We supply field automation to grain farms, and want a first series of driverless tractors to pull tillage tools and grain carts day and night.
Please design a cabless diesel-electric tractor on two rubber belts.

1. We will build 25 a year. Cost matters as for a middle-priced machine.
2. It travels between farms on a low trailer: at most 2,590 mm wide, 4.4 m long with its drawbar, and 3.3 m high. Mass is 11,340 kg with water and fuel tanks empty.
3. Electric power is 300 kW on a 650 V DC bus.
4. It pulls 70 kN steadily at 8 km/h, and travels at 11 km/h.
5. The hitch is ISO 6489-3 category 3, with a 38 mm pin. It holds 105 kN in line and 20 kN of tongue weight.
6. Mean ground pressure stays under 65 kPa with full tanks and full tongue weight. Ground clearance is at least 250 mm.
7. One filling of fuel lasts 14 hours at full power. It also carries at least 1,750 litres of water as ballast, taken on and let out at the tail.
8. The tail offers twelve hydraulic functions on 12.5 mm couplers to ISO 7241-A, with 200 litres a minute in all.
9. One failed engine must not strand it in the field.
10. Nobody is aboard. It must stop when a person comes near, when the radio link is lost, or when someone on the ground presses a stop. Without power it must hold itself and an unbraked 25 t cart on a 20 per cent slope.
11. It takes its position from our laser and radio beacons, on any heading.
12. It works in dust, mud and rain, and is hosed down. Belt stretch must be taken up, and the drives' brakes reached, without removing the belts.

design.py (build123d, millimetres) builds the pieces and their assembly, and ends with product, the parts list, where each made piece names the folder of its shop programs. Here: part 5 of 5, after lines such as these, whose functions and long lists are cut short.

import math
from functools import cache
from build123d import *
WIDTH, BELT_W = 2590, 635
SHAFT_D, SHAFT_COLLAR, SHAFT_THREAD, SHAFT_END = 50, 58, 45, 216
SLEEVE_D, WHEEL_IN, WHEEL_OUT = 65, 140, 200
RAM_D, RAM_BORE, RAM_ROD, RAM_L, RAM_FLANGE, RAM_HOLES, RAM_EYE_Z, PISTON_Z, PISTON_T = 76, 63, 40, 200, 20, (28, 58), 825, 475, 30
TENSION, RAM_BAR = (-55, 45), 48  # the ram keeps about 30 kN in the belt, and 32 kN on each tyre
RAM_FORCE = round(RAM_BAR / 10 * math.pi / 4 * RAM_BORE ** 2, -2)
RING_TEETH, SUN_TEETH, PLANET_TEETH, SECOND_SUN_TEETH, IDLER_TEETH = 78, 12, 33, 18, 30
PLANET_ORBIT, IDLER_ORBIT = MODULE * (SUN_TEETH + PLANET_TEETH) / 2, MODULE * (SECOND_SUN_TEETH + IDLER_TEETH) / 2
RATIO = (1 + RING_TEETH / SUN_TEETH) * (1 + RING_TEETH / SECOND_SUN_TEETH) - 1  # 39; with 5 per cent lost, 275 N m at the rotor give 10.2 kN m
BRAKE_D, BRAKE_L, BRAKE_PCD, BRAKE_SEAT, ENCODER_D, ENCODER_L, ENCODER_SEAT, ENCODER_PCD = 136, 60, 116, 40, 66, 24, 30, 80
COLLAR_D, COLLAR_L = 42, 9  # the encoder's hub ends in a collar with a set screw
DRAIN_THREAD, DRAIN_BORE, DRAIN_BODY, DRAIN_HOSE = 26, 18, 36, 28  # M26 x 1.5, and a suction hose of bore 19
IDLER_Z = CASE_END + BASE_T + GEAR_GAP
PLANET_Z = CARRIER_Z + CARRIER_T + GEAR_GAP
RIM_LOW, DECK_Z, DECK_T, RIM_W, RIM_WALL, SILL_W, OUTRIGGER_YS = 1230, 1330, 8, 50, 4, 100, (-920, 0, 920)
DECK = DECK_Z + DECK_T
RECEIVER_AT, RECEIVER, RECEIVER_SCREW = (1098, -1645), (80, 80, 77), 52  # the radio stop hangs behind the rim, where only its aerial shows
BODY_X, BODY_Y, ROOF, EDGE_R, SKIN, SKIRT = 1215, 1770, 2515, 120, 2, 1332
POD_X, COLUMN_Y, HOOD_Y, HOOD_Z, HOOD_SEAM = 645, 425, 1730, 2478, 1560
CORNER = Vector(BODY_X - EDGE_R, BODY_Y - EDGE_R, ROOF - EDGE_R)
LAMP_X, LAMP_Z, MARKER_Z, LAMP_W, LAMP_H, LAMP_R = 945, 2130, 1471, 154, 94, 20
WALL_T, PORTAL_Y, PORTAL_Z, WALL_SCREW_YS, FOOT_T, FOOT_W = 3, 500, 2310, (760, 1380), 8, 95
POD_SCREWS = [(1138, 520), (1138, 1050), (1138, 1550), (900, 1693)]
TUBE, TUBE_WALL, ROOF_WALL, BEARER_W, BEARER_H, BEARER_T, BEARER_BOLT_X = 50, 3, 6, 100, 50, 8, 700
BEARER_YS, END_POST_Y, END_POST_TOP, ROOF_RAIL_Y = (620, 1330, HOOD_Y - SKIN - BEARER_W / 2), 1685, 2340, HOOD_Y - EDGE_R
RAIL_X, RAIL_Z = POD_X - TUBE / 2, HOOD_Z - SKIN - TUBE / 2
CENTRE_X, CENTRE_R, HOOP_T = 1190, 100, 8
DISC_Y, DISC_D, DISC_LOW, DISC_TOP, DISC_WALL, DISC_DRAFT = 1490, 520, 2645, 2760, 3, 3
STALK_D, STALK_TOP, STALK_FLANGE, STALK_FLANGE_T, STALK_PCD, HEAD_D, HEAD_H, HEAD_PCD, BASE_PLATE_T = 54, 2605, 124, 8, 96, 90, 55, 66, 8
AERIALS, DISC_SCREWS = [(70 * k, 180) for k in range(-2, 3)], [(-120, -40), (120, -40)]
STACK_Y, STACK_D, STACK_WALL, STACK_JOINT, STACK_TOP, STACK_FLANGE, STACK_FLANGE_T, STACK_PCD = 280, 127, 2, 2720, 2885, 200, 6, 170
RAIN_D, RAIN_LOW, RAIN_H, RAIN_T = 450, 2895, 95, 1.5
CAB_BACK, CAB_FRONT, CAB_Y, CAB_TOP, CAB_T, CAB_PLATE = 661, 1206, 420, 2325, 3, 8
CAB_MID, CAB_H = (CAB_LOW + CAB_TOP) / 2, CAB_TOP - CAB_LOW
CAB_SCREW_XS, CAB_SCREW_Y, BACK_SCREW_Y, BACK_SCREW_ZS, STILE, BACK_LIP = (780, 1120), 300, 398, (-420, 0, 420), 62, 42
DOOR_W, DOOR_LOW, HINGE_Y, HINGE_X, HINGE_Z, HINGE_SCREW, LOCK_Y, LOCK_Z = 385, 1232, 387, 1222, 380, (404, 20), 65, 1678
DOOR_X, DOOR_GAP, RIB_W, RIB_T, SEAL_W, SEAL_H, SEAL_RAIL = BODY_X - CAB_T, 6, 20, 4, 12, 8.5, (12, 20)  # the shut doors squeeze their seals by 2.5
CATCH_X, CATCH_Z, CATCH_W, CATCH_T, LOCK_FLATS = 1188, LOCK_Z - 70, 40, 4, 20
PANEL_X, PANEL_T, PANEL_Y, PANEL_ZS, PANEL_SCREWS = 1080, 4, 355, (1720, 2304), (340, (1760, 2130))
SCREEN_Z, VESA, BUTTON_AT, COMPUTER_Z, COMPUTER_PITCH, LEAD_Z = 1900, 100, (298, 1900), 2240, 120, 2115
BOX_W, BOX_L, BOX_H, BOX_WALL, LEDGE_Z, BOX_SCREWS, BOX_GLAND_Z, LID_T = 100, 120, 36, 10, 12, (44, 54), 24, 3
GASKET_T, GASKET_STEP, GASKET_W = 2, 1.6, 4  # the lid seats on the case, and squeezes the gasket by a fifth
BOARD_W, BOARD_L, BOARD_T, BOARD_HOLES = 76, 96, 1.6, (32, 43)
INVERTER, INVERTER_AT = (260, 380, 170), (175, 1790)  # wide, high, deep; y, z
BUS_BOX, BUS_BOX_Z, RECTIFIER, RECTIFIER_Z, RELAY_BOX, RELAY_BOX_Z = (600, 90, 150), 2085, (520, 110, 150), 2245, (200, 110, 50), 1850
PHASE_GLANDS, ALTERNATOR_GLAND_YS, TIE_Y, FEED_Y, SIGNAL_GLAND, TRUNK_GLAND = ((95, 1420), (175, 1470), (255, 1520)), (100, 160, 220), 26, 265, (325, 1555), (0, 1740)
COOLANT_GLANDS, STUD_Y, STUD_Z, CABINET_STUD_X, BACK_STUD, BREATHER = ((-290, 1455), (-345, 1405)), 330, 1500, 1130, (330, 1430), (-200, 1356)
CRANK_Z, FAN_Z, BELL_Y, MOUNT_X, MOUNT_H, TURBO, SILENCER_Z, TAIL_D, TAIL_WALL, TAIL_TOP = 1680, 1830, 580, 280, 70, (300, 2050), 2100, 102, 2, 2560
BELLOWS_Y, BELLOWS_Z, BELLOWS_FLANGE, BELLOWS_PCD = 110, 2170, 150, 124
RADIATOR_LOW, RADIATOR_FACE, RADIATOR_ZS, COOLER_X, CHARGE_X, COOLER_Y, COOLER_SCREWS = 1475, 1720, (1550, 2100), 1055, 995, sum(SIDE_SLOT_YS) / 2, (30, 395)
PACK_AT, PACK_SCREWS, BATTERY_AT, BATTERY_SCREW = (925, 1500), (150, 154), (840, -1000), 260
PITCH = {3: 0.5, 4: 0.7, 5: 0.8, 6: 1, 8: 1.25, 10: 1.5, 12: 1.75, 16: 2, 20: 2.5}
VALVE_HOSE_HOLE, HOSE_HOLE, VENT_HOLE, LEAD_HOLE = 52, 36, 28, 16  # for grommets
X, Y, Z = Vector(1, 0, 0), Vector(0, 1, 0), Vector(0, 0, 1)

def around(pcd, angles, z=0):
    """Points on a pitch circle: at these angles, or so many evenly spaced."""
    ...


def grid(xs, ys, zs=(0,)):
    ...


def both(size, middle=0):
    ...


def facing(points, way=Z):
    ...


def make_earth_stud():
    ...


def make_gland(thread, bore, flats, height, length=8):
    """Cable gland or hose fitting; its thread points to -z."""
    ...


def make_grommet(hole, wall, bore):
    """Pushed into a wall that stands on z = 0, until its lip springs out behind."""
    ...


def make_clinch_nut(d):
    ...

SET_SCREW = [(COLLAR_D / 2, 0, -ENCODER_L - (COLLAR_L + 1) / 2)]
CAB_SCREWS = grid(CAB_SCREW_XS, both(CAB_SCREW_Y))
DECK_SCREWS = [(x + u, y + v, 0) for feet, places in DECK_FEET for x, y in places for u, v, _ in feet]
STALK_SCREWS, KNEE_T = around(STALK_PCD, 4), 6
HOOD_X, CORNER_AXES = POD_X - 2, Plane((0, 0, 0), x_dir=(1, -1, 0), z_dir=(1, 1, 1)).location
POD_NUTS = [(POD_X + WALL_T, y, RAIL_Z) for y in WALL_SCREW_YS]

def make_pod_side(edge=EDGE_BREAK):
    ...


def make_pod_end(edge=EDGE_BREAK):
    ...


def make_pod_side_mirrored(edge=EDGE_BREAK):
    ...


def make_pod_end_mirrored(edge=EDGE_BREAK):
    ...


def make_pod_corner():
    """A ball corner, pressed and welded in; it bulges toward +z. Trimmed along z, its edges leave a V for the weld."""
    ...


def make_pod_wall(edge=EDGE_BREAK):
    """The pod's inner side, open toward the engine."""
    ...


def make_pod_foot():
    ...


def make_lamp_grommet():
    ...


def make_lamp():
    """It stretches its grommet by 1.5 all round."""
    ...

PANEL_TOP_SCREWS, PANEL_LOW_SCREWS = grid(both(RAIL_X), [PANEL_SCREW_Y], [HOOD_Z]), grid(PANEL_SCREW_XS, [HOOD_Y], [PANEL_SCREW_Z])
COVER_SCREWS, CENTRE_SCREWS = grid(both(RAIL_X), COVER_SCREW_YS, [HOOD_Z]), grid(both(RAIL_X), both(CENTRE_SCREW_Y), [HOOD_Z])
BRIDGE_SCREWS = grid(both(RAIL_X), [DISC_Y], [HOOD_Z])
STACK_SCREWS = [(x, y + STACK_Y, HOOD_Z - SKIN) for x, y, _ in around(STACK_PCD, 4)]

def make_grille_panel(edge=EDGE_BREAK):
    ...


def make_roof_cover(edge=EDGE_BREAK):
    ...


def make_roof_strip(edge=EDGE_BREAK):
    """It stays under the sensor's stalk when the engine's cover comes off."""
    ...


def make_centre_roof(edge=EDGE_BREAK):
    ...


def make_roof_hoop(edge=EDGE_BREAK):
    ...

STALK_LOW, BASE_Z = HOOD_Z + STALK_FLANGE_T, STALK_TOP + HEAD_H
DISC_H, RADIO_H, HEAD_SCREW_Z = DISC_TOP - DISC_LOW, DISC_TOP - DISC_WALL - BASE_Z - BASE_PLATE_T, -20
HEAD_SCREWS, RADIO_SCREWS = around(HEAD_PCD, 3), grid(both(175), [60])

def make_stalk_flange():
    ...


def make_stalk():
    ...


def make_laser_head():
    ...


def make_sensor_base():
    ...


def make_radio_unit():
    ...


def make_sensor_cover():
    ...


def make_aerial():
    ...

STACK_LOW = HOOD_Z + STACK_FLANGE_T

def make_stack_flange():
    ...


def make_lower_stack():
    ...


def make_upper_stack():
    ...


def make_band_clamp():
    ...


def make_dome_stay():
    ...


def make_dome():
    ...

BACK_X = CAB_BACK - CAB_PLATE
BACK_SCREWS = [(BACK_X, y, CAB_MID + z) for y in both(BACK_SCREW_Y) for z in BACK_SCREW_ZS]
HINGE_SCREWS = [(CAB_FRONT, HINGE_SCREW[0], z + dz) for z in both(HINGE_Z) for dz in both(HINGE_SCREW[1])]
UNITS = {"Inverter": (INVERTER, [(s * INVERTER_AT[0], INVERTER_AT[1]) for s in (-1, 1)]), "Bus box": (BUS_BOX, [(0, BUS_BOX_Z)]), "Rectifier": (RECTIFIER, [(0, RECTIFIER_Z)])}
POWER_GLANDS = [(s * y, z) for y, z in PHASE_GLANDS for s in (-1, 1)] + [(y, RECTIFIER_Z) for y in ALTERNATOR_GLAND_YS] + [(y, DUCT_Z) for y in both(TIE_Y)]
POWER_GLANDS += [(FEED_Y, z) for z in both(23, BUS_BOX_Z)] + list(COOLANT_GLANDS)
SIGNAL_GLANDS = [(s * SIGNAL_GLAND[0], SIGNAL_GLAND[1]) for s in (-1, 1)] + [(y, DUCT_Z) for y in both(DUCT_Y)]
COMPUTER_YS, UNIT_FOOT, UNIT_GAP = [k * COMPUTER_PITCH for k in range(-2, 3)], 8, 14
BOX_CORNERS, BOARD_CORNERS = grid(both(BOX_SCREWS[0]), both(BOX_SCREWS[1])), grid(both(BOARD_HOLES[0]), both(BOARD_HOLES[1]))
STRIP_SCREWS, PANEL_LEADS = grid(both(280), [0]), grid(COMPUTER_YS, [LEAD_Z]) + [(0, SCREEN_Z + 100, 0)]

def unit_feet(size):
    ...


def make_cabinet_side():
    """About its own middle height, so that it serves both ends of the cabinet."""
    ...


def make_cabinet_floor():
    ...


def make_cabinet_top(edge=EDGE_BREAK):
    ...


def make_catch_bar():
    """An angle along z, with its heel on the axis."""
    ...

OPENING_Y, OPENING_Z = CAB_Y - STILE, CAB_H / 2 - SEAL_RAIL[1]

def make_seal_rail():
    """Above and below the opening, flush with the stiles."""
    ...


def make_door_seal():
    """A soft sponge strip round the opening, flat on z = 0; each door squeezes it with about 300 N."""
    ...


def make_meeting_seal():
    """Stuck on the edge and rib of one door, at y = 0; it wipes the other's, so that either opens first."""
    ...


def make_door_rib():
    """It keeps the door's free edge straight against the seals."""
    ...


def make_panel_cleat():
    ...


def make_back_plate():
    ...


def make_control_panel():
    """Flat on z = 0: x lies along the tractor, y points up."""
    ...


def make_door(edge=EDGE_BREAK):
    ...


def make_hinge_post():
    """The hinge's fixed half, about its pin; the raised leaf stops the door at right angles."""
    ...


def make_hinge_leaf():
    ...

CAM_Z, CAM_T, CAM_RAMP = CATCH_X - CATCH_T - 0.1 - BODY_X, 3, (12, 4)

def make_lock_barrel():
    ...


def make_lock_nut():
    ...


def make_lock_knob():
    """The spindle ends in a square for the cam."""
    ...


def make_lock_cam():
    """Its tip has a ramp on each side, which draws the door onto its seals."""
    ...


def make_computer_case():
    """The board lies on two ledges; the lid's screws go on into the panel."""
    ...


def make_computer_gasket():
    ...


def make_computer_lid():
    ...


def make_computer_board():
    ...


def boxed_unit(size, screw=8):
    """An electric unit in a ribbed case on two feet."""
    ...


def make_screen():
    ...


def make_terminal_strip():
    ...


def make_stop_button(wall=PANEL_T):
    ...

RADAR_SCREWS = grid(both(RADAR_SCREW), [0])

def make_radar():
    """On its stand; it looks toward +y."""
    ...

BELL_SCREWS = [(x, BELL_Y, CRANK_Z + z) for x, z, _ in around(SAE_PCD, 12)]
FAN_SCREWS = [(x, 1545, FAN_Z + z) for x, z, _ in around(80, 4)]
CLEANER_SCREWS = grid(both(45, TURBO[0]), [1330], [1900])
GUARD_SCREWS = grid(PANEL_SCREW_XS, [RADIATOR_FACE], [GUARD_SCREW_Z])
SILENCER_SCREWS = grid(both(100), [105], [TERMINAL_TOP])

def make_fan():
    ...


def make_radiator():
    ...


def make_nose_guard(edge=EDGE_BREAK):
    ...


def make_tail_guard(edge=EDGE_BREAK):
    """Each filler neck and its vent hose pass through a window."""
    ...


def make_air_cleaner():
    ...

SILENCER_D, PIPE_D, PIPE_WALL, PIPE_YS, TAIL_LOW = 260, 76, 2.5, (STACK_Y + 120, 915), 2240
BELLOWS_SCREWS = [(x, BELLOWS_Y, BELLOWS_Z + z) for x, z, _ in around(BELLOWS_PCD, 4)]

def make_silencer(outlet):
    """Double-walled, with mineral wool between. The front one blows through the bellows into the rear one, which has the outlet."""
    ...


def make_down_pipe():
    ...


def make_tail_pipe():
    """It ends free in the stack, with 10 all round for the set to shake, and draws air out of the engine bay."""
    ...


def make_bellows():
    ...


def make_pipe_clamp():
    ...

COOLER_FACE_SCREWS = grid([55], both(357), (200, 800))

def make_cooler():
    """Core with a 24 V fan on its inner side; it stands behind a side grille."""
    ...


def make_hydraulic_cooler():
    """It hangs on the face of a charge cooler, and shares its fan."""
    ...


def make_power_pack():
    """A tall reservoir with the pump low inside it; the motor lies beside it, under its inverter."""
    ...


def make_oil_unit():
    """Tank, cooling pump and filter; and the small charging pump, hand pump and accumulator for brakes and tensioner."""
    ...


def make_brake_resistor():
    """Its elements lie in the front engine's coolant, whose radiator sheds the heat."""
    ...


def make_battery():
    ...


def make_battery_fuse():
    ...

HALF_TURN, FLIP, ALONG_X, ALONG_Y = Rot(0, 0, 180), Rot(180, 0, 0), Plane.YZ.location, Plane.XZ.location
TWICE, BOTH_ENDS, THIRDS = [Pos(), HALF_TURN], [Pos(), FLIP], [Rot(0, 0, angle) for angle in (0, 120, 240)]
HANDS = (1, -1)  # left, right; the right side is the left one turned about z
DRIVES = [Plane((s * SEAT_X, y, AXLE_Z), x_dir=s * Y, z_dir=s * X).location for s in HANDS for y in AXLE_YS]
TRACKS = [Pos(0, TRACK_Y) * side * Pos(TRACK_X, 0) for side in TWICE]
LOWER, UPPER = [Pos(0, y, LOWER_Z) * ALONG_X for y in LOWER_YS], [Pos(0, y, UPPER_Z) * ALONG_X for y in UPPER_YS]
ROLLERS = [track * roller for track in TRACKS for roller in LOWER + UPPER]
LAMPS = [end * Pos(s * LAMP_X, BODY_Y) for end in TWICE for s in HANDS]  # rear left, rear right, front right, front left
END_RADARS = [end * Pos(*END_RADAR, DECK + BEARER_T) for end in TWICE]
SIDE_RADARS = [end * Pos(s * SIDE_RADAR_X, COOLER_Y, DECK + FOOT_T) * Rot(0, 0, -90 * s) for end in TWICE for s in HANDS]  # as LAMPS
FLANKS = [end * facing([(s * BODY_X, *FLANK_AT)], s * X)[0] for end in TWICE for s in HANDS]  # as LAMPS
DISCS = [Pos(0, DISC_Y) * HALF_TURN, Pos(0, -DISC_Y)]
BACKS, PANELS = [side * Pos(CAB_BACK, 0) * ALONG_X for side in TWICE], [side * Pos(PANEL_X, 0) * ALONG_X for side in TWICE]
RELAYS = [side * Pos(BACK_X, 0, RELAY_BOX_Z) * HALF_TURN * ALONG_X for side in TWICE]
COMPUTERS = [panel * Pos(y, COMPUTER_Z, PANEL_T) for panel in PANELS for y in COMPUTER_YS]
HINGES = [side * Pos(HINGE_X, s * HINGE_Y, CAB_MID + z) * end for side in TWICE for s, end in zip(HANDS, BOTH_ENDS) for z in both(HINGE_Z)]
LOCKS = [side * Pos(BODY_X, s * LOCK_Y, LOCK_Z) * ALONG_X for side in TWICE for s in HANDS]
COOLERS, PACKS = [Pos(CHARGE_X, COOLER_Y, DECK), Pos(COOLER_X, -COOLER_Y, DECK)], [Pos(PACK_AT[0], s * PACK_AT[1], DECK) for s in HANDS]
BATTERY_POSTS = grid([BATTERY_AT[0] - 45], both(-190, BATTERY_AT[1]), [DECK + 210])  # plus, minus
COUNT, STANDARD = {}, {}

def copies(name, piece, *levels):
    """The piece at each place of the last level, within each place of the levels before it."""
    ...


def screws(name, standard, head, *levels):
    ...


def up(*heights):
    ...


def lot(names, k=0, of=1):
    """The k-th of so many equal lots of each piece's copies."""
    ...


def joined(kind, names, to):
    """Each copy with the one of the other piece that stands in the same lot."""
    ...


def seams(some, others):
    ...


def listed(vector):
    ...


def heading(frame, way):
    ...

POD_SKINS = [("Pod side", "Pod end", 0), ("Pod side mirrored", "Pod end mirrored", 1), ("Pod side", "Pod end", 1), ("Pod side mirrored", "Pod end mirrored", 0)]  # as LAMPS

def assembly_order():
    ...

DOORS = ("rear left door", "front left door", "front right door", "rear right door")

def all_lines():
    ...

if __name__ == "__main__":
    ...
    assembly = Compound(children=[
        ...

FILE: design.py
        *copies("Fan", make_fan(), TWICE, [Pos(0, 1545, FAN_Z) * HALF_TURN * ALONG_Y]),  # Fan
        *screws("Fan screw", "ISO4762 M8x20", Y, TWICE, FAN_SCREWS, [(0, 6, 0)]),  # Fan screw
        *copies("Radiator", make_radiator(), TWICE),  # Radiator
        *screws("Radiator screw", "ISO4762 M8x20", X, TWICE, [Pos(s * RAIL_X, END_POST_Y) * side for s, side in zip(HANDS, TWICE)], grid([TUBE_WALL - TUBE / 2], [0], RADIATOR_ZS)),  # Radiator screw
        *copies("Tail guard", make_tail_guard()),  # Tail guard
        *copies("Nose guard", make_nose_guard(), [HALF_TURN]),  # Nose guard
        *screws("Guard screw", "ISO7380 M6x12", Y, TWICE, GUARD_SCREWS, [(0, WALL_T, 0)]),  # Guard screw
        *copies("Air cleaner", make_air_cleaner(), TWICE),  # Air cleaner
        *screws("Cleaner screw", "ISO4762 M8x25", -Z, TWICE, CLEANER_SCREWS, up(-15)),  # Cleaner screw
        *copies("Rear silencer", make_silencer(outlet=True)),  # Rear silencer
        *copies("Front silencer", make_silencer(outlet=False), [HALF_TURN]),  # Front silencer
        *screws("Silencer screw", "ISO4762 M8x20", Z, TWICE, SILENCER_SCREWS, up(8)),  # Silencer screw
        *copies("Down pipe", make_down_pipe(), TWICE, facing([(TURBO[0], PIPE_YS[0], TURBO[1])], Y)),  # Down pipe
        *copies("Pipe clamp", make_pipe_clamp(), TWICE, [Pos(TURBO[0], PIPE_YS[1] - 3, TURBO[1]) * ALONG_Y]),  # Pipe clamp
        *copies("Bellows", make_bellows(), [Pos(0, 0, BELLOWS_Z) * ALONG_Y]),  # Bellows
        *screws("Bellows screw", "ISO4762 M8x16", -Y, TWICE, BELLOWS_SCREWS, [(0, -8, 0)]),  # Bellows screw
        *copies("Tail pipe", make_tail_pipe(), [(0, STACK_Y, TAIL_LOW)]),  # Tail pipe
        *copies("Charge cooler", make_cooler(), TWICE, COOLERS[:1]),  # Charge cooler
        *copies("Oil cooler", make_cooler(), TWICE, COOLERS[1:]),  # Oil cooler
        *copies("Hydraulic cooler", make_hydraulic_cooler(), COOLERS[:1]),  # Hydraulic cooler
        *screws("Cooler screw", "ISO4762 M8x20", X, COOLERS[:1], COOLER_FACE_SCREWS, [(8, 0, 0)]),  # Cooler screw
        *copies("End radar", make_radar(), END_RADARS),  # End radar
        *screws("End radar screw", "ISO4762 M6x12", Z, END_RADARS, RADAR_SCREWS, up(5)),  # End radar screw
        *copies("Side radar", make_radar(), SIDE_RADARS),  # Side radar
        *screws("Side radar screw", "ISO4762 M6x12", Z, SIDE_RADARS, RADAR_SCREWS, up(5)),  # Side radar screw
        *copies("Power pack", make_power_pack(), PACKS[:1]),  # Power pack
        *copies("Brake resistor", make_brake_resistor(), [HALF_TURN], PACKS[:1]),  # Brake resistor
        *copies("Oil unit", make_oil_unit(), TWICE, PACKS[1:]),  # Oil unit
        *copies("Battery", make_battery(), TWICE, [(*BATTERY_AT, DECK)]),  # Battery
        *copies("Battery fuse", make_battery_fuse(), TWICE, BATTERY_POSTS[:1], up(-8)),  # Battery fuse
        *screws("Deck screw", "ISO4762 M8x16", Z, TWICE, DECK_SCREWS, up(DECK + 8)),  # Deck screw
        *copies("Pod side", make_pod_side(), TWICE),  # Pod side
        *copies("Pod side mirrored", make_pod_side_mirrored(), TWICE),  # Pod side mirrored
        *copies("Pod end", make_pod_end(), TWICE),  # Pod end
        *copies("Pod end mirrored", make_pod_end_mirrored(), TWICE),  # Pod end mirrored
        *copies("Pod corner", make_pod_corner(), TWICE, [Pos(s * CORNER.X, CORNER.Y, CORNER.Z) * Rot(0, 0, 45 - 45 * s) for s in HANDS], [CORNER_AXES]),  # Pod corner
        *copies("Pod wall", make_pod_wall(), TWICE, grid(both(-POD_X - WALL_T / 2), [0])),  # Pod wall
        *copies("Pod foot", make_pod_foot(), TWICE, up(DECK + FOOT_T / 2), [Pos(), Rot(0, 180, 0)]),  # Pod foot
        *copies("Pod nut", make_clinch_nut(6), TWICE, [place for s in HANDS for place in facing([(s * x, y, z) for x, y, z in POD_NUTS], s * X)]),  # Pod nut
        *screws("Wall screw", "ISO4762 M6x16", -X, TWICE, [Pos(s * (POD_X - ROOF_WALL), y, RAIL_Z) * side for s, side in zip(HANDS, TWICE) for y in WALL_SCREW_YS]),  # Wall screw
        *screws("Pod screw", "ISO4762 M8x16", -Z, TWICE, [(s * x, y, DECK_Z) for s in HANDS for x, y in POD_SCREWS]),  # Pod screw
        *copies("Lamp grommet", make_lamp_grommet(), LAMPS, up(LAMP_Z, MARKER_Z)),  # Lamp grommet
        *copies("Work lamp", make_lamp(), LAMPS, up(LAMP_Z)),  # Work lamp
        *copies("Red marker", make_lamp(), LAMPS[:3], up(MARKER_Z)),  # Red marker
        *copies("Dark marker", make_lamp(), LAMPS[3:], up(MARKER_Z)),  # Dark marker
        *copies("Grille panel", make_grille_panel(), TWICE),  # Grille panel
        *screws("Grille screw", "ISO7380 M6x10", Y, TWICE, PANEL_LOW_SCREWS),  # Grille screw
        *copies("Roof cover", make_roof_cover(), TWICE),  # Roof cover
        *copies("Roof strip", make_roof_strip(), TWICE),  # Roof strip
        *copies("Centre roof", make_centre_roof()),  # Centre roof
        *copies("Roof hoop", make_roof_hoop(), grid([0], (0, *both(COLUMN_Y - 1 - HOOP_T / 2)))),  # Roof hoop
        *screws("Roof screw", "ISO7380 M6x10", Z, TWICE, PANEL_TOP_SCREWS + BRIDGE_SCREWS + COVER_SCREWS + CENTRE_SCREWS[:2]),  # Roof screw
        *copies("Stack flange", make_stack_flange(), [(0, STACK_Y, HOOD_Z)]),  # Stack flange
        *screws("Stack screw", "ISO4762 M6x10", -Z, STACK_SCREWS),  # Stack screw
        *copies("Lower stack", make_lower_stack(), [(0, STACK_Y, STACK_LOW)]),  # Lower stack
        *copies("Upper stack", make_upper_stack(), [(0, STACK_Y, STACK_JOINT)]),  # Upper stack
        *copies("Band clamp", make_band_clamp(), [(0, STACK_Y, STACK_JOINT)]),  # Band clamp
        *copies("Dome stay", make_dome_stay(), [(0, STACK_Y, 0)], THIRDS),  # Dome stay
        *copies("Dome", make_dome(), [(0, STACK_Y, RAIN_LOW)]),  # Dome
        *copies("Stalk flange", make_stalk_flange(), DISCS, up(HOOD_Z)),  # Stalk flange
        *screws("Stalk screw", "ISO4762 M6x16", Z, DISCS, STALK_SCREWS, up(STALK_LOW)),  # Stalk screw
        *copies("Stalk", make_stalk(), DISCS, up(STALK_TOP)),  # Stalk
        *copies("Laser head", make_laser_head(), DISCS, up(STALK_TOP)),  # Laser head
        *screws("Head screw", "ISO4762 M6x12", Y, DISCS, [(0, STALK_D / 2, STALK_TOP + HEAD_SCREW_Z)]),  # Head screw
        *copies("Sensor base", make_sensor_base(), DISCS, up(BASE_Z)),  # Sensor base
        *screws("Base screw", "ISO4762 M6x20", Z, DISCS, HEAD_SCREWS, up(BASE_Z + BASE_PLATE_T)),  # Base screw
        *copies("Radio unit", make_radio_unit(), DISCS, up(BASE_Z + BASE_PLATE_T)),  # Radio unit
        *screws("Radio screw", "ISO4762 M5x12", Z, DISCS, RADIO_SCREWS, up(BASE_Z + BASE_PLATE_T + 5)),  # Radio screw
        *copies("Sensor cover", make_sensor_cover(), DISCS, up(DISC_LOW)),  # Sensor cover
        *copies("Aerial", make_aerial(), DISCS[1:], [(*point, DISC_TOP) for point in AERIALS]),  # Aerial
        *screws("Disc screw", "ISO7380 M6x12", Z, [disc * Pos(*point, DISC_TOP) for disc, points in zip(DISCS, (AERIALS + DISC_SCREWS, DISC_SCREWS)) for point in points]),  # Disc screw
        *copies("Cabinet floor", make_cabinet_floor(), TWICE, up(DECK)),  # Cabinet floor
        *screws("Cabinet screw", "ISO4762 M8x16", -Z, TWICE, CAB_SCREWS, up(DECK_Z)),  # Cabinet screw
        *copies("Cabinet side", make_cabinet_side(), TWICE, up(CAB_MID), BOTH_ENDS),  # Cabinet side
        *copies("Hinge nut", make_clinch_nut(5), TWICE, up(CAB_MID), BOTH_ENDS, facing([(x - CAB_T, y, z) for x, y, z in HINGE_SCREWS], -X)),  # Hinge nut
        *copies("Back nut", make_clinch_nut(6), TWICE, up(CAB_MID), BOTH_ENDS, facing(grid([CAB_BACK + CAB_T], [BACK_SCREW_Y], BACK_SCREW_ZS), X)),  # Back nut
        *copies("Cabinet stud", make_earth_stud(), TWICE, [facing([(CABINET_STUD_X, s * (CAB_Y - CAB_T), STUD_Z)], -s * Y)[0] for s in HANDS]),  # Cabinet stud
        *copies("Cabinet top", make_cabinet_top(), TWICE, up(CAB_TOP)),  # Cabinet top
        *copies("Catch bar", make_catch_bar(), TWICE, [Plane((CATCH_X, 0, CATCH_Z), x_dir=-X, z_dir=Y).location]),  # Catch bar
        *copies("Seal rail", make_seal_rail(), TWICE, grid([CAB_FRONT - SEAL_RAIL[0] / 2], [0], both(OPENING_Z + SEAL_RAIL[1] / 2, CAB_MID)), [ALONG_Y]),  # Seal rail
        *copies("Door seal", make_door_seal(), TWICE, [Pos(CAB_FRONT, 0, CAB_MID) * ALONG_X]),  # Door seal
        *copies("Panel cleat", make_panel_cleat(), TWICE, [(PANEL_X - CAB_PLATE / 2, 0, 0)], TWICE),  # Panel cleat
        *copies("Back plate", make_back_plate(), TWICE),  # Back plate
        *copies("Back stud", make_earth_stud(), TWICE, facing([(BACK_X, *BACK_STUD)], -X)),  # Back stud
        *screws("Back screw", "ISO4762 M6x16", -X, TWICE, BACK_SCREWS),  # Back screw
        *copies("Power gland", make_gland(32, 20, 36, 30), TWICE, facing([(BACK_X, *gland) for gland in POWER_GLANDS], -X)),  # Power gland
        *copies("Signal gland", make_gland(16, 9, 19, 25), TWICE, facing([(BACK_X, *gland) for gland in SIGNAL_GLANDS], -X)),  # Signal gland
        *copies("Trunk gland", make_gland(20, 13, 24, 28), TWICE, facing([(BACK_X, *TRUNK_GLAND)], -X)),  # Trunk gland
        *copies("Cabinet breather", make_gland(16, 6, 19, 14), TWICE, facing([(BACK_X, *BREATHER)], -X)),  # Cabinet breather
        *copies("Inverter", boxed_unit(INVERTER), BACKS, UNITS["Inverter"][1]),  # Inverter
        *copies("Bus box", boxed_unit(BUS_BOX), BACKS, UNITS["Bus box"][1]),  # Bus box
        *copies("Rectifier", boxed_unit(RECTIFIER), BACKS, UNITS["Rectifier"][1]),  # Rectifier
        *screws("Unit screw", "ISO4762 M8x16", Z, BACKS, [(y + u, z + v, UNIT_FOOT) for size, places in UNITS.values() for y, z in places for u, v, _ in unit_feet(size)]),  # Unit screw
        *copies("Relay box", boxed_unit(RELAY_BOX, 6), RELAYS),  # Relay box
        *screws("Relay screw", "ISO4762 M6x16", Z, RELAYS, unit_feet(RELAY_BOX), up(UNIT_FOOT)),  # Relay screw
        *copies("Control panel", make_control_panel(), PANELS),  # Control panel
        *copies("Lead grommet", make_grommet(LEAD_HOLE, PANEL_T, 7), PANELS, PANEL_LEADS),  # Lead grommet
        *screws("Panel screw", "ISO4762 M6x12", Z, PANELS, grid(both(PANEL_SCREWS[0]), PANEL_SCREWS[1], [PANEL_T])),  # Panel screw
        *copies("Screen", make_screen(), PANELS, [(0, SCREEN_Z, PANEL_T)]),  # Screen
        *screws("Screen screw", "ISO4762 M4x12", -Z, PANELS, grid(both(VESA / 2), both(VESA / 2, SCREEN_Z))),  # Screen screw
        *copies("Stop button", make_stop_button(), PANELS, [(*BUTTON_AT, PANEL_T)]),  # Stop button
        *copies("Flank button", make_stop_button(SKIN), FLANKS),  # Flank button

        *copies("Terminal strip", make_terminal_strip(), PANELS, [(0, LEAD_Z, 0)]),  # Terminal strip
        *screws("Strip screw", "ISO4762 M4x12", Z, PANELS, STRIP_SCREWS, [(0, LEAD_Z, PANEL_T)]),  # Strip screw
        *copies("Computer case", make_computer_case(), COMPUTERS),  # Computer case
        *copies("Computer gland", make_gland(16, 9, 19, 25), COMPUTERS, facing([(0, -BOX_L / 2, BOX_GLAND_Z)], -Y)),  # Computer gland
        *copies("Computer board", make_computer_board(), COMPUTERS, up(LEDGE_Z)),  # Computer board
        *screws("Board screw", "ISO4762 M3x8", Z, COMPUTERS, BOARD_CORNERS, up(LEDGE_Z + BOARD_T)),  # Board screw
        *copies("Computer gasket", make_computer_gasket(), COMPUTERS, up(BOX_H - GASKET_STEP)),  # Computer gasket
        *copies("Computer lid", make_computer_lid(), COMPUTERS, up(BOX_H)),  # Computer lid
        *screws("Lid screw", "ISO4762 M4x45", Z, COMPUTERS, BOX_CORNERS, up(BOX_H + LID_T)),  # Lid screw
        *copies("Door", make_door(), TWICE, [(DOOR_X + CAB_T / 2, 0, 0)], TWICE),  # Door
        *copies("Door rib", make_door_rib(), TWICE, grid([DOOR_X], both(-(DOOR_GAP + RIB_T) / 2), [CAB_MID])),  # Door rib
        *copies("Meeting seal", make_meeting_seal(), TWICE, [(CAB_FRONT + SEAL_H - 4, DOOR_GAP / 2, CAB_MID)]),  # Meeting seal
        *copies("Door stud", make_earth_stud(), TWICE, facing([(DOOR_X, s * STUD_Y, STUD_Z) for s in HANDS], -X)),  # Door stud
        *copies("Hinge post", make_hinge_post(), HINGES),  # Hinge post
        *copies("Hinge leaf", make_hinge_leaf(), HINGES),  # Hinge leaf
        *screws("Hinge screw", "ISO4762 M5x25", X, HINGES, grid([0], [HINGE_SCREW[0] - HINGE_Y], both(HINGE_SCREW[1]))),  # Hinge screw
        *copies("Lock barrel", make_lock_barrel(), LOCKS),  # Lock barrel
        *copies("Lock knob", make_lock_knob(), LOCKS),  # Lock knob
        *copies("Lock nut", make_lock_nut(), LOCKS),  # Lock nut
        *copies("Lock cam", make_lock_cam(), LOCKS),  # Lock cam
        *screws("Cam screw", "ISO7380 M5x10", -Z, LOCKS, up(CAM_Z - CAM_T)),  # Cam screw
    ])

    BLACK, TAN, GREY, WHITE, BRIGHT = "#1c1d1f paint", "#c9b87f paint", "#33363a paint", "white paint", "polished stainless steel"
    S355, S235, SHEET, C45, ALLOY, CASE_STEEL, IRON = "structural steel S355", "mild steel S235", "steel DC01", "steel C45", "alloy steel 42CrMo4", "case-hardening steel 16MnCr5", "ductile iron"
    STAINLESS, ALUMINIUM = "stainless steel 304", "aluminium 6061-T6"

    def made(material, finish, names):
        return {name: {"folder": name.lower().replace(" ", "_"), "material": material, "finish": finish} for name in names.split(", ")}

    def bought(names, title, grams, finish="steel", material="steel", threads=()):
        """The names are the parts of one unit: they share its grams evenly or as listed, and the threads are in the first."""
        parts = names.split(", ")
        shares = grams if isinstance(grams, tuple) else [grams / len(parts)] * len(parts)
        return {name: {"bought": title, "grams": share, "finish": finish, "material": material, **({"threads": threads} if threads and name == parts[0] else {})} for name, share in zip(parts, shares)}

    def alike(names, *words, **more):
        """One bought part under several names."""
        return {name: bought(name, *words, **more)[name] for name in names.split(", ")}

    def thread(d, points, way, length, pitch=None, male=False):
        return [{"male": male, "d": d, "pitch": pitch or PITCH[d], "from": listed(Vector(p)), "to": listed(Vector(p) + way * length)} for p in points]

    ORIGIN, WHEEL = up(0), "wheel 22.5 x 7.50 with disc to order, pilot 410, 10 holes on 456, and tyre 255/70R22.5; 40 kN at 15 km/h"
    pieces = {
        **made(S355, BLACK, "Hull floor, Hull side, Nose plate, Tail plate, Hull post, Belly rail, Belly cross member, Cross beam, Cross flange, Front drive pad, Rear drive pad, Drive hatch, "
                            "Slide plate, Draw fork, Manhole cover, Rear tank bulkhead, Hose duct, Cable duct, Overflow pipe, Water pipe, Neck bracket, "
                            "Water tank bulkhead, Water tank baffle, Water tank lid, Sill, Side rim, End rim, Rim corner, Outrigger, Deck plate, Drawbar jaw, Jaw web, Wear plate, "
                            "Strap spacer, Beam cheek, Inner beam cheek, Beam lid, Carrier cheek, Carrier sole, Roller housing, Guide tube, "
                            "Engine bearer, End bearer, Alternator bearer, Bearer tie, Body post, End post, Roof knee, Roof rail, Roof bridge, Sensor bridge, Stalk flange, Stalk"),
        **made(S235, BLACK, "Fuel cell shell, Fuel cell end, Fuel cell lid, Fuel cell foot, Nose guard, Tail guard"),
        **made(S235, "steel", "Fuel cell baffle, Cell stay"),  # shut inside the cells, they stay bare in the diesel
        **made(ALLOY, BLACK, "Drawbar, Hammer strap, Ring gear"),
        **made(ALLOY, "zinc steel", "Drawbar pin, Hitch pin"),
        **made(ALLOY, "steel", "Axle case, Rotor shaft, Fixed carrier, Planet carrier, Roller shaft, Seal sleeve"),
        **made(C45, "steel", "End shield, Carrier plate, Drive spacer"),
        **made(C45, BLACK, "Gear cover, Drive cap"),
        **made(C45, "chrome", "Guide rod"),
        **made(CASE_STEEL, "steel", "Idler pin, Idler, Second sun, Planet pin, Planet, Sun quill"),
        **made(IRON, BLACK, "Hub, Roller wheel"),
        **made(SHEET, "chrome", "Hub cap"),
        **made(SHEET, TAN, "Pod side, Pod side mirrored, Pod end, Pod end mirrored, Pod corner, Grille panel, Roof cover, Roof strip"),
        **made(S235, TAN, "Pod wall, Pod foot"),
        **made(SHEET, GREY, "Centre roof"),
        **made(S235, GREY, "Roof hoop, Cabinet floor, Cabinet side, Cabinet top, Catch bar, Seal rail, Panel cleat, Door, Door rib"),
        **made(S235, "zinc steel", "Back plate, Control panel"),
        **made(STAINLESS, BRIGHT, "Stack flange, Lower stack, Upper stack, Dome stay, Dome"),
        **made(STAINLESS, "stainless steel", "Down pipe, Tail pipe"),
        **made(ALUMINIUM, WHITE, "Sensor base"),
        **made("ASA", "white plastic", "Sensor cover"),
        **made(ALUMINIUM, "aluminium", "Computer case, Computer lid"),
        **made("rubber EPDM", "black rubber", "Computer gasket, Manhole gasket"),
        **made("FR4", "green", "Computer board"),
        **{name: {"bought": standard} for name, standard in STANDARD.items()},
        "Cross nut": {"bought": "ISO7040 M8"}, "Ram nut": {"bought": "ISO7040 M20"}, "Pod nut": {"bought": "CLINCH M6"}, "Back nut": {"bought": "CLINCH M6"}, "Hinge nut": {"bought": "CLINCH M5"},
        **{f"{place} gland": {"bought": "GLAND M16"} for place in ("Signal", "Sensor", "Computer", "Stop")},
        **alike("Motor gland, Power gland", "shielded cable gland M32 x 1.5", 110, "nickel", "brass", thread(32, ORIGIN, -Z, 8, 1.5, True)),
        **alike("Trunk gland, Valve gland", "cable gland M20 x 1.5", 14, "black plastic", "PA6", thread(20, ORIGIN, -Z, 8, 1.5, True)),
        **bought("Cabinet breather", "breather and drain plug M16 x 1.5 with membrane", 6, "black plastic", "PA6", thread(16, ORIGIN, -Z, 8, 1.5, True)),
        **alike("Door stud, Cabinet stud, Back stud, Bearer stud", "weld-on earth stud M6 with its nut", 10, "copper"),
        **bought("Fuel filler", "remote filler neck 2 inch, 90 degrees, with vent port and vented cap", 1900, BLACK), **bought("Fuel elbow", "weld-on hose elbow 2 inch", 470, BLACK),
        **bought("Vent nipple", "weld-on hose nipple 16 mm", 25), **bought("Level sender", "fuel level sender 930 mm, 24 V, with weld-on boss", 600),
        **bought("Water coupling", "weld-on dry-break coupling 1 inch, short", 550, "zinc steel"),
        **bought("Fuel nipple", "weld-on hose nipple 12 mm with dip tube", 480),
        **bought("Drain banjo", "banjo fitting M26 x 1.5 with bonded seal", 560, "zinc steel", threads=thread(DRAIN_THREAD, ORIGIN, -Z, 12, 1.5, True)),
        **bought("Feed banjo", "long banjo fitting M14 x 1.5 with bonded seal", 150, "zinc steel", threads=thread(14, ORIGIN, -Z, 12, 1.5, True)),
        **alike("Oil plug, Drain plug, Cell plug", "magnetic screw plug M16 with bonded seal", 50, "zinc steel", threads=thread(16, ORIGIN, -Z, 16, male=True)),
        **bought("Hub shim", "ground shim 276.7x296, picked from 0.5 to 1.5", 70), **bought("Roller shim", "ground shim 50x58, picked from 0.1 to 1", 3),
        **bought("Toe shim", "slotted alignment shim 75x75, picked from 1 to 3", 70, "stainless steel", STAINLESS),
        **bought("Clamp washer", "hardened washer DIN 6340, 21x50x6", 76, "blackened steel"),
        **bought("Idler washer", "hardened thrust washer AS 5578, 55x78x1", 18), **alike("Planet washer, Quill washer", "hardened thrust washer AS 3552, 35x52x1", 9), **bought("Sun washer", "hardened thrust washer 62x90x2", 52),
        **bought("Bore circlip", "circlip DIN 472 90x3", 40, "blackened steel", "spring steel"), **bought("Shaft circlip", "circlip DIN 471 50x2", 11, "blackened steel", "spring steel"),
        **bought("Hitch clip", "R-clip 4 mm for a pin of 25, DIN 11024", 21, "zinc steel", "spring steel"),
        **bought("Rod wiper", "rod wiper 50x60x7", 8, "black rubber", "rubber NBR"),
        **bought("Stator, Rotor", "frameless four-pole induction motor 460 V 75 kW 275 N m, oil cooled, with winding sensors", (51500, 36000), "copper"),
        **bought("Rotor key", "parallel key DIN 6885 A 18x11x100", 150), **bought("Brake key", "parallel key DIN 6885 A 12x8x45", 32), **bought("Roller key", "parallel key DIN 6885 A 14x9x45", 42),
        **bought("Motor bearing inner ring, Motor bearing outer ring", "ball bearing 6210, 50x90x20", 460),
        **bought("Carrier bearing inner ring, Carrier bearing outer ring", "ball bearing 61820, 100x125x13", 310),
        **bought("Hub bearing cone, Hub bearing cup", "tapered roller bearing L853049/L853010, 276.2x352.4x36.5", 8000),
        **bought("Roller bearing cone, Roller bearing cup", "tapered roller bearing 32010, 50x80x20", 370),
        **bought("Idler bearing", "pair of needle roller bearings NK 55/35", 500), **bought("Planet bearing", "needle roller bearing NK 35/30", 110),
        **bought("Shaft seal", "shaft seal 45x90x10", 60, "black rubber", "rubber FKM"), **bought("Roller seal", "shaft seal 65x80x8", 30, "black rubber", "rubber NBR"),
        **bought("Fixed face seal, Turning face seal", "metal face seal 328x360x20, with a carrier ring for a seat of 292", 3400),
        **bought("Brake housing, Brake discs", "spring-applied, pressure-released multi-disc brake 400 N m", (3500, 2400), threads=thread(4, around(ENCODER_PCD, (0, 180), -BRAKE_L), Z, 5)),
        **bought("Encoder hub, Encoder body", "hollow-shaft encoder 24 V, 1024 lines, bore 30, with spring tether", (150, 200), "aluminium", "aluminium", thread(4, SET_SCREW, -X, (COLLAR_D - ENCODER_SEAT) / 2)),
        **bought("Wheel", WHEEL, 40000, BLACK), **bought("Tyre", WHEEL, 40000, "black rubber", "rubber NR"),
        **bought("Belt", "friction-drive rubber track 635 mm (25 inch) with steel cord", 500000, "black rubber", "rubber NR"),
        **bought("Lower tyre band", "solid press-on tyre 300x190x260", 6200, BLACK), **bought("Lower roller tyre", "solid press-on tyre 300x190x260", 2900, "black rubber", "rubber NR"),
        **bought("Upper tyre band", "solid press-on tyre 350x190x260", 6200, BLACK), **bought("Upper roller tyre", "solid press-on tyre 350x190x260", 8400, "black rubber", "rubber NR"),
        **bought("Tail grommet", "rubber grommet 52x8, bore 43", 11, "black rubber", "rubber EPDM"), **bought("Deck grommet", "rubber grommet 36x8, bore 12", 14, "black rubber", "rubber EPDM"),
        **bought("Ram lead grommet", "rubber grommet 16x10, bore 7", 3, "black rubber", "rubber EPDM"),
        **bought("Side grommet", "rubber grommet 36x10, bore 12", 16, "black rubber", "rubber EPDM"), **bought("Lead grommet", "rubber grommet 16x4, bore 7", 2, "black rubber", "rubber EPDM"),
        **bought("Neck grommet", "rubber grommet 28x5, bore 22.5", 4, "black rubber", "rubber NBR"),
        **bought("Ring nut", "self-locking ring nut M45 x 1.5", 130, threads=thread(SHAFT_THREAD, ORIGIN, Z, 10, 1.5)),
        **bought("Guide bush", "sintered bronze bush 50x60x50", 300, "bronze", "sintered bronze"),
        **bought("Ram barrel, Ram rod", "hydraulic cylinder, bore 63, rod 40, stroke 100, 80 bar, with leak-free seat valve 24 V, shut without current", 12000, BLACK),
        **bought("Engine mount", "rubber mount 80x70 M12", 700, "black rubber", threads=thread(12, ORIGIN, Z, 22) + thread(12, up(MOUNT_H), -Z, 22)),
        **bought("Engine", "four-cylinder turbo diesel 5.2 litres, 202 hp, with 24 V starter and 250 A charger", 500000, "#2a2c2f paint",
                 threads=thread(10, BELL_SCREWS, Y, 24) + thread(8, FAN_SCREWS, -Y, 18)),
        **bought("Alternator", "alternator 480 V 150 kW, SAE 3", 420000, "#2a2c2f paint", threads=thread(8, SILENCER_SCREWS, -Z, 16)),
        **bought("Fan", "engine fan 700 mm", 4000, "black plastic", "PA6-GF30"),
        **bought("Radiator", "radiator with shroud", 75000, BLACK, "aluminium", [t for s in HANDS for t in thread(8, grid([s * (POD_X - TUBE)], [END_POST_Y], RADIATOR_ZS), -s * X, 20)]
                 + thread(6, GUARD_SCREWS, -Y, 12)),
        **bought("Air cleaner", "air cleaner 250 mm", 6000, BLACK, threads=thread(8, CLEANER_SCREWS, Z, 16)),
        **bought("Rear silencer", "insulated exhaust silencer 260x860, two inlets, outlet with clamp", 27000, "stainless steel", STAINLESS, thread(8, BELLOWS_SCREWS, Y, 8)),
        **bought("Front silencer", "insulated exhaust silencer 260x860", 26000, "stainless steel", STAINLESS, thread(8, BELLOWS_SCREWS, Y, 8)),
        **bought("Bellows", "flanged exhaust bellows 85x220 in an insulating jacket", 2900, "stainless steel", STAINLESS), **bought("Pipe clamp", "exhaust band clamp 76", 150, "stainless steel", STAINLESS),
        **bought("Charge cooler", "charge-air cooler with fan 24 V 400 W", 38000, BLACK, "aluminium", thread(8, COOLER_FACE_SCREWS, -X, 16)),
        **bought("Oil cooler", "oil cooler with fan 24 V 400 W", 45000, BLACK, "aluminium"), **bought("Hydraulic cooler", "hydraulic oil cooler 20 kW with bypass valve", 22000, BLACK, "aluminium"),
        **bought("Power pack", "hydraulic power pack 227 litres a minute, reservoir 110 litres, with 650 V 75 kW motor and inverter", 235000, BLACK),
        **bought("Brake resistor", "water-cooled brake resistor with chopper 650 V 150 kW", 55000, "zinc steel"),
        **bought("Oil unit", "oil unit with filter; feed and scavenge pump 24 V 750 W, 40 litres a minute at 6 bar; charging pump 24 V 250 W, 80 bar, with accumulator, hand pump, brake and reducing valve", 78000, BLACK),
        **bought("Battery", "two sealed starter batteries 12 V 60 Ah, size L2, linked in a tray", 36000, "black plastic", "PP"),
        **bought("Battery fuse", "terminal clamp with two fuses 150 A", 120, "red plastic", "brass"),
        **bought("Door seal", "self-adhesive soft EPDM sponge seal 12x8.5, joined as a frame", 50, "black rubber", "foam"),
        **bought("Meeting seal", "self-adhesive soft EPDM sponge seal 8x8.5", 10, "black rubber", "foam"),
        **bought("Valve bank", "valve bank, 12 sections, each with its own CAN driver, 24 V 1.5 A", 80000, BLACK),
        **bought("Stop station", "emergency stop button in a box, two channels", 300, "red plastic", "PC"), **bought("Stop button", "emergency stop button 22 mm, two channels", 60, "red plastic", "PC"),
        **bought("Flank button", "emergency stop button 22 mm, two channels, with sealed contacts and lead, IP67", 80, "red plastic", "PC"),
        **bought("Stop receiver", "radio stop receiver 24 V 5 W, two channels, IP67", 600, "black plastic", "PA6-GF30", thread(6, up(RECEIVER[2]), -Z, 12)),
        **alike("End radar, Side radar", "safety radar 77 GHz, 150 degrees, 24 V 6 W, two channels and CAN, IP67, on a stand", 450, "black plastic", "PBT-GF30"),
        **bought("Lamp grommet", "lamp grommet 154x94", 70, "black rubber", "rubber EPDM"), **bought("Work lamp", "LED work lamp 24 V 18 W", 450, "white plastic", "PC"),
        **bought("Red marker", "LED marker lamp 24 V 2 W, red", 200, "#c0281e plastic", "PC"), **bought("Dark marker", "LED marker lamp 24 V 2 W, smoked", 200, "#14200f plastic", "PC"),
        **bought("Band clamp", "V-band clamp 5 inch", 500, BRIGHT, STAINLESS),
        **bought("Laser head", "laser positioning head 24 V 15 W", 900, WHITE, "aluminium", thread(6, [(x, y, HEAD_H) for x, y, _ in HEAD_SCREWS], -Z, 14) + thread(6, [(0, STALK_D / 2 - 3, HEAD_SCREW_Z)], -Y, 12)),
        **bought("Radio unit", "positioning radio 150 MHz with built-in loop aerial and CAN, 24 V 20 W", 3500, "aluminium", "aluminium", thread(6, [(*point, RADIO_H) for point in AERIALS + DISC_SCREWS], -Z, 12)),
        **alike("Aerial, Receiver aerial", "stub aerial M6, 2.4 GHz", 25, "black plastic", "brass", thread(6, ORIGIN, -Z, 12, male=True)),
        **bought("Inverter", "motor inverter 650 V 250 A, oil cooled, with safe torque off", 22000, "aluminium", "aluminium"),
        **bought("Bus box", "contactor box 650 V 400 A with fuses, precharge and insulation monitor", 12000, "aluminium", "aluminium"),
        **bought("Rectifier", "rectifier 650 V 250 A, oil cooled", 11000, "aluminium", "aluminium"), **bought("Relay box", "fuse, relay and bus junction box 24 V 150 A", 1400, "black plastic", "PA6-GF30"),
        **bought("Screen", "panel computer with touch screen 21 inch and CAN, 24 V 40 W", 6000, "black plastic", "aluminium", thread(4, grid(both(VESA / 2), both(VESA / 2)), Z, 10)),
        **bought("Terminal strip", "terminal strip with safety relay, 24 V", 1200, "grey plastic", "PA6", thread(4, STRIP_SCREWS, -Z, 10)),
        **bought("Hinge post, Hinge leaf", "torque hinge 5 N m with stop at 90 degrees", (190, 80), GREY),
        **bought("Lock barrel", "quarter-turn lock M22 with key-locking knob", 50, "chrome", "zinc", thread(22, ORIGIN, -Z, -CAM_Z - 0.1, 1.5, True)),
        **bought("Lock knob", "quarter-turn lock M22 with key-locking knob", 200, "chrome", "zinc", thread(5, up(CAM_Z - CAM_T + 0.3), Z, 11.7)),
        **bought("Lock nut", "thin nut M22 x 1.5", 10, "zinc steel", threads=thread(22, up(-CAB_T), -Z, 5, 1.5)), **bought("Lock cam", "ramped cam 50 mm for a quarter-turn lock", 38, "zinc steel"),
    }
    for name in ("Bore circlip", "Shaft circlip", "Hitch clip"):
        pieces[name]["flexible"] = True
    pieces["Roller shaft"]["threads"] = [t for s in HANDS for t in thread(SHAFT_THREAD, up(s * SHAFT_END), -s * Z, SHAFT_END - WHEEL_OUT + 1, 1.5, True)]

    bodies = {"frame": lot("Hull floor")}
    joints, couples, drives, stops = [], [], [], []

    def hinge(name, on, members, place, axis=X, **words):
        bodies[name] = members
        joints.append({"name": name, "type": "hinge", "on": on, "moves": name, "at": listed(place.position), "axis": listed(axis), **words})

    CORNERS = ("front left", "rear left", "front right", "rear right")
    for k, (corner, at) in enumerate(zip(CORNERS, DRIVES)):
        of, wheel, carrier, rotor = lambda names: lot(names, k, 4), f"{corner} wheel", f"{corner} planet carrier", f"{corner} rotor"
        hinge(wheel, "frame", of("Hub, Hub bearing cup, Turning face seal, Ring gear, Ring dowel, Ring O-ring, Gear cover, Cover screw, Drive cap, Cap O-ring, Cap screw, Oil plug, Drain plug, Wheel, Tyre, Wheel bolt"), at)
        hinge(carrier, "frame", of("Planet carrier, Planet pin, Planet washer, Quill washer, Second sun, Carrier bearing inner ring"), at)
        hinge(rotor, "frame", of("Rotor shaft, Rotor, Rotor key, Brake key, Brake discs, Encoder hub, Collar screw, Motor bearing inner ring, Shaft circlip, Sun quill"), at)
        for n, third in enumerate(THIRDS):
            idler, planet = f"{corner} idler {n + 1}", f"{corner} planet {n + 1}"
            hinge(idler, "frame", of("Idler, Idler bearing")[n::3], at * third * Pos(IDLER_ORBIT, 0, IDLER_Z))
            hinge(planet, carrier, of("Planet, Planet bearing")[n::3], at * third * Pos(PLANET_ORBIT, 0, PLANET_Z))
            couples += [{"follows": idler, "drive": wheel, "ratio": RING_TEETH / IDLER_TEETH, "between": [of("Idler")[n], of("Ring gear")[0]]},
                        {"follows": planet, "drive": carrier, "ratio": -(RING_TEETH + SECOND_SUN_TEETH) / PLANET_TEETH, "between": [of("Planet")[n], of("Ring gear")[1]], "planet": True}]
        couples += [{"follows": carrier, "drive": f"{corner} idler 1", "ratio": -IDLER_TEETH / SECOND_SUN_TEETH, "between": [*of("Second sun"), of("Idler")[0]]},
                    {"follows": rotor, "drive": carrier, "ratio": RATIO * SECOND_SUN_TEETH / RING_TEETH, "between": [*of("Sun quill"), of("Planet")[0]], "planet": True}]
        drives.append({"joint": wheel, "by": of("Stator, Rotor"), "rated": 10000, "peak": 13000, "speed": 420, "brake": True})
    for k, (side, at) in enumerate(zip(("left", "right"), TRACKS)):
        of, lift, front, belt = lambda names: lot(names, k, 2), f"{side} tensioner", f"front {side} wheel", lot("Belt")[k]
        bodies[lift] = of("Carrier cheek, Carrier sole, Guide rod, Rod screw, Ram rod, Ram bolt, Ram nut")
        joints.append({"name": lift, "type": "slide", "on": "frame", "moves": lift, "at": listed((at * Pos(0, 0, RAM_EYE_Z)).position), "axis": listed(Z), "range": list(TENSION)})
        stops += [{"joint": lift, "at": end, "between": of("Ram rod, Ram barrel")} for end in TENSION]
        drives.append({"joint": lift, "by": of("Ram barrel, Ram rod"), "rated": RAM_FORCE, "peak": RAM_FORCE, "speed": 20})
        couples.append({"follows": f"rear {side} wheel", "drive": front, "between": of("Tyre")[::-1][1::2], "belt": belt})
        for n, roller in enumerate(LOWER + UPPER):
            mine, upper = lambda names: lot(names, 7 * k + n, len(ROLLERS)), n >= len(LOWER)
            name, tyres = f"{side} {'upper' if upper else 'lower'} roller {n % len(LOWER) + 1}", of("Lower roller tyre, Upper roller tyre")[2 * n:2 * n + 2]
            hinge(name, lift if upper else "frame", mine("Roller shaft, Roller shim, Roller bearing cone, Seal sleeve, Roller key, Roller wheel, Ring nut, Hub cap, Hub cap screw")
                  + tyres + of("Lower tyre band, Upper tyre band")[2 * n:2 * n + 2], at * roller)
            bodies[lift] += mine("Roller housing, Roller bearing cup, Roller seal") if upper else []
            couples.append({"follows": name, "drive": front, "between": [tyres[0], of("Tyre")[0]], "belt": belt})
    for k, door in enumerate(DOORS):
        of = lambda names: lot(names, k, 4)
        hinge(door, "frame", of("Door, Door rib, Door stud, Hinge leaf, Lock barrel, Lock nut") + lot("Meeting seal", k // 2, 2) * (k % 2 == 0), HINGES[2 * k], Z * HANDS[k % 2],
              range=[0, 90], after={f"{door} lock": 90}, holds_by=[of("Hinge leaf")[0], of("Hinge post")[0]])
        hinge(f"{door} lock", door, of("Lock knob, Lock cam, Cam screw"), LOCKS[k], heading(LOCKS[k], Z) * HANDS[k % 2], range=[0, 90], holds_by=of("Lock knob, Lock barrel"))
        stops.append({"joint": door, "at": 90, "between": [of("Hinge leaf")[0], of("Hinge post")[0]]})

    FLOOR, SIDES, POSTS, JAWS = lot("Hull floor"), lot("Hull side"), lot("Hull post"), lot("Drawbar jaw")
    PADS, BULKHEADS, SILENCERS = lot("Rear drive pad, Front drive pad"), lot("Rear tank bulkhead, Water tank bulkhead"), lot("Rear silencer, Front silencer")
    # Screws without a lock nut go in with thread-locking adhesive, but for those of body panels, which go in dry.
    # Those of the drives are of class 10.9, tightened to 110 N m (M12) and 550 N m (M20). The water tank is lined with epoxy after welding.
    joins = [
        *seams(FLOOR, lot("Hull side, Hull post, Nose plate, Tail plate, Belly rail, Belly cross member, Water tank baffle, Hose duct, Overflow pipe") + BULKHEADS + PADS),
        *[seam for k, n in enumerate((1, 0, 2, 3)) for seam in seams([PADS[k], POSTS[n]], [SIDES[k % 2]]) + seams([PADS[k]], [POSTS[n], BULKHEADS[k // 2]])],
        *seams(JAWS, POSTS[:2] + lot("Jaw web")), *seams(JAWS[1:], lot("Wear plate")),
        *seams(SIDES, lot("Cross beam, Water tank baffle, Water tank lid, End rim") + BULKHEADS), *seams(lot("Water tank lid"), lot("Hose duct, Cable duct") + BULKHEADS),
        *joined("weld", "Hose duct", "Hull side"), *joined("weld", "Draw fork", "Rear drive pad"), *seams(lot("Water pipe"), lot("Rear tank bulkhead, Tail plate")), *joined("weld", "Water coupling", "Tail plate"),
        *seams(lot("Tail plate"), POSTS[:2] + lot("End rim")[:1] + JAWS), *seams(lot("Nose plate"), POSTS[2:] + lot("End rim")[1:]),
        *joined("weld", "Hull post", "End rim"), *joined("weld", "Sill", "Hull side"), *seams(lot("Sill"), lot("End rim")), *joined("weld", "Outrigger", "Sill"), *joined("weld", "Outrigger, Rim corner", "Side rim"),
        *joined("weld", "Sill, Side rim, Outrigger, Rim corner", "Deck plate"), *seams(lot("Deck plate"), lot("End rim")),
        *[[flange, lot("Cross beam")[n], "weld"] for flange, n in zip(lot("Cross flange"), (0, 1, 1, 0))],
        *joined("weld", "Fuel cell end, Fuel cell baffle, Fuel cell lid, Fuel cell foot", "Fuel cell shell"), *joined("weld", "Fuel cell end, Fuel cell baffle", "Cell stay"),
        *joined("weld", "Fuel cell end, Fuel elbow, Vent nipple, Level sender, Fuel nipple", "Fuel cell lid"), *joined("weld", "Fuel filler", "Neck bracket"),
        *joined("press", "Pin handle", "Hitch pin"), *joined("clamp", "Hitch clip", "Hitch pin"), *joined("rests", "Hitch pin", "Hammer strap"),
        *joined("weld", "Beam cheek, Inner beam cheek", "Beam lid"), *joined("press", "Guide bush, Rod wiper", "Guide tube"),
        *[seam for k in range(2) for seam in seams(lot("Roller housing", k, 2)[:len(LOWER)], lot("Beam cheek, Inner beam cheek", k, 2))
          + seams(lot("Roller housing", k, 2)[len(LOWER):] + lot("Carrier sole", k, 2), lot("Carrier cheek", k, 2))],
        # Stator and rotor are shrunk in; each face seal is held by its own rubber ring, which is not drawn
        *joined("press", "Stator, Fixed face seal, Hub bearing cone", "Axle case"), *joined("press", "Rotor, Motor bearing inner ring", "Rotor shaft"),
        *joined("press", "Shaft seal", "End shield"), *joined("press", "Turning face seal, Hub bearing cup", "Hub"), *joined("press", "Idler pin, Carrier dowel", "Fixed carrier"),
        *joined("press", "Idler pin, Carrier bearing outer ring", "Carrier plate"), *joined("press", "Planet pin, Carrier bearing inner ring", "Planet carrier"),
        *joined("press", "Idler bearing", "Idler"), *joined("press", "Planet bearing", "Planet"), *joined("press", "Roller bearing cup, Roller seal", "Roller housing"),
        *[[dowel, lot("Ring gear", k, 4)[n % 2], "press"] for k in range(4) for n, dowel in enumerate(lot("Ring dowel", k, 4))],
        *[[band, wheel, "press"] for k in range(2) for band, wheel in zip(lot("Lower tyre band, Upper tyre band", k, 2), lot("Roller wheel", k, 2))],
        *[[post, lot("Engine bearer")[n // 4 * 2 + n % 2], "weld"] for n, post in enumerate(lot("Body post"))], *joined("weld", "End post", "End bearer"), *joined("weld", "Roof knee", "End post"),
        *[[post, lot("Roof rail")[n], "weld"] for name, rails in (("Body post", (1, 1, 0, 0, 0, 0, 1, 1)), ("Roof knee", (1, 0, 0, 1))) for post, n in zip(lot(name), rails)],
        *seams(lot("Roof rail"), lot("Roof bridge, Sensor bridge")), *joined("weld", "Bearer tie, Bearer stud", "Alternator bearer"),
        *[seam for k in range(2) for seam in seams(lot("Bearer tie", k, 2), lot("Engine bearer", k, 2)[:1])], *[[pipe, silencer, "weld"] for pipe, silencer in zip(lot("Down pipe"), SILENCERS)],
        *joined("clamp", "Pipe clamp", "Down pipe"),  # it draws the pipe's slit end onto the turbine's outlet; the slits are not drawn
        *joined("clamp", "Tail pipe", "Rear silencer"), *joined("clamp", "Battery fuse", "Battery"),
        *[seam for k, (side, end, n) in enumerate(POD_SKINS) for seam in seams([lot(side)[n]], [lot(end)[n]]) + seams([lot(side)[n], lot(end)[n]], lot("Pod corner, Pod wall, Pod foot", k, 4))],
        *joined("press", "Pod nut", "Pod wall"), *[[grommet, lot(POD_SKINS[n // 2][1])[POD_SKINS[n // 2][2]], "snap"] for n, grommet in enumerate(lot("Lamp grommet"))],
        *[[lamp, grommet, "press"] for lamp, grommet in zip(lot("Work lamp, Red marker, Dark marker"), lot("Lamp grommet")[::2] + lot("Lamp grommet")[1::2])],
        *joined("weld", "Roof hoop", "Centre roof"), *joined("weld", "Lower stack", "Stack flange"), *joined("clamp", "Lower stack, Upper stack", "Band clamp"), *seams(lot("Dome stay"), lot("Upper stack, Dome")),
        *joined("weld", "Stalk", "Stalk flange"), *joined("weld", "Cabinet side", "Cabinet floor"), *joined("weld", "Cabinet side", "Cabinet top"), *joined("weld", "Cabinet side", "Catch bar"),
        *joined("weld", "Panel cleat, Cabinet stud", "Cabinet side"), *joined("press", "Hinge nut, Back nut", "Cabinet side"), *joined("weld", "Back stud", "Back plate"),
        *[[rail, plate, "weld"] for k in range(2) for rail, plate in zip(lot("Seal rail", k, 2), lot("Cabinet floor, Cabinet top", k, 2))], *joined("glue", "Seal rail, Cabinet side", "Door seal"),
        *[[seal, rib, "glue"] for seal, rib in zip(lot("Meeting seal"), lot("Door rib")[::2])],
        *joined("snap", "Stop button, Lead grommet", "Control panel"),
        *[[button, lot(side)[n], "snap"] for button, (side, _, n) in zip(lot("Flank button"), POD_SKINS)],
        *joined("weld", "Hinge leaf, Door stud, Door rib", "Door"),
        *joined("snap", "Deck grommet", "Deck plate"), *joined("snap", "Side grommet, Ram lead grommet", "Hull side"), *joined("snap", "Tail grommet", "Tail plate"), *joined("snap", "Neck grommet", "Neck bracket"),
    ]

    product = {
        "name": "Spirit autonomous tracked farm tractor",
        "yearly": 25,
        "pieces": pieces,
        "bodies": bodies,
        "joins": joins,
        "joints": joints,
        "stops": stops,
        "couples": couples,
        "bends": [[seal, wiper] for k, seal in enumerate(lot("Meeting seal")) for wiper in lot("Door, Door rib", 2 * k + 1, 4)],
        "drives": drives,
        "rolls": {"along": listed(-Y), "wheels": [[f"{corner} wheel", tyre] for corner, tyre in zip(CORNERS[::2], lot("Tyre")[::4])]},
        # 480 V, three phases, 180 A: each alternator to its side's rectifier, by three orange cables.
        # 650 V bus, 230 A a set, earthed nowhere and watched by the insulation monitor: rectifier to bus box (fuses, contactors, precharge), and a plus
        #   and a minus tie between the bus boxes, in a steel duct on the water tank, 700 below the exhaust. Each bus box feeds two inverters of 250 A;
        #   the left one also the power pack, the right one the brake resistor, each by two cables. Each inverter feeds its wheel motor (125 A rated,
        #   165 A peak) by three orange cables through glands, with no plug. The rear drives' lines are laid with slack for their take-up
        # Earth: green straps join alternator, back plate and both doors to studs of their own; the orange cables' screens join the other cases.
        # 24 V, 150 A a side, from battery and engine charger: starter and engine block direct; the rest through the fuse on the plus post and 35 mm2 to the
        #   relay box. Its leads carry both poles: 6 mm2 to the oil unit (42 A, and two cores for the brake valve, which go on to the valve at the ram), 2.5 mm2 to each cooler fan (17 A), to the
        #   valves (18 A), the engine control and the trunk to the terminal strip (20 A), 0.75 mm2 to four lamps, radio and laser head, radars and stop receiver.
        #   A plus and a minus tie of 35 mm2 join the batteries, the plus through a second fuse on each post, so that either engine's charger of 250 A feeds both sides.
        # Two CAN buses run through both terminal strips. Each of the two links between the strips, in a duct of its own, carries one bus and one stop channel.
        #   A strip has a lead to each of five computers (24 V, 2 A, both buses), the screen, both inverters and the bus box. The trunk takes the buses to the
        #   relay box, and its leads take them on to engine control (which reads the fuel level), radio and laser head, radars, valves and the power pack's inverter.
        #   A motor's winding sensors join its encoder's lead, which comes to the strip and goes on to the drive's computer.
        # Stop loop, 24 V, two channels, through the trunks and links: both panel buttons, the stations at tail and nose, the flank buttons (each on its side radar's lead), both receivers of the remote's radio stop (which also
        #   open when its signal is lost) and the six radars that watch nose, tail and sides, in series to the safety relays on both strips. These open the
        #   contactors, take the torque off inverters and power pack and drop the brake and ram valves; the brakes then close by their springs, and the rams stay locked.
        # Oil: each oil unit sends 40 litres a minute through its cooler, through inverters and rectifier, and into the top of both drives; 15 kW warm it by 13 K.
        #   There one jet feeds the gallery, the stator's grooves and the windings; the other the hub bearings and gears, which drain back through the fixed
        #   carrier. It is drawn off below. The charging pump keeps 80 bar in the accumulator for the brakes, and a reducing valve gives the tensioner 48.
        # The implement's oil has its own reservoir and cooler. The brake resistor lies in the front engine's coolant, between block and radiator.
        # Air comes in by the side grilles and their coolers, and the engines' fans blow it out of the end grilles. Both silencers blow into the stack.
        # Fuel goes to each engine and back through its cell's dip tubes. The cells are filled and breathe through the necks at the tail; water goes in and
        #   out by the coupling under them.
        "cables": all_lines(),
        "order": assembly_order(),
        "show": [{"move": {"left tensioner": -50, "right tensioner": -50}, "seconds": 0.7}, {"move": {"left tensioner": 0, "right tensioner": 0}, "seconds": 0.8}, {"light": True, "seconds": 0.3},
                 {"move": {"roll": 3000}, "seconds": 3}, {"move": {f"{door} lock": 90 for door in DOORS[:2]}, "seconds": 0.4}, {"move": {door: 85 for door in DOORS[:2]}, "seconds": 1}],
        "carries": [{"on": lot("Drawbar"), "newtons": 20000}, {"on": lot("Hitch pin"), "newtons": 105000, "way": listed(Y)}],
        "tolerances": {"together": [["Axle case", "Fixed carrier"], ["Hub", "Ring gear"], ["Ring gear", "Ring gear"]]},
        "spec": {"size": [WIDTH, None, None], "grams": 11340000, "volts": 650, "watts": 300000, "mates": [["Control panel-1", "VESA 100"]]},
    }
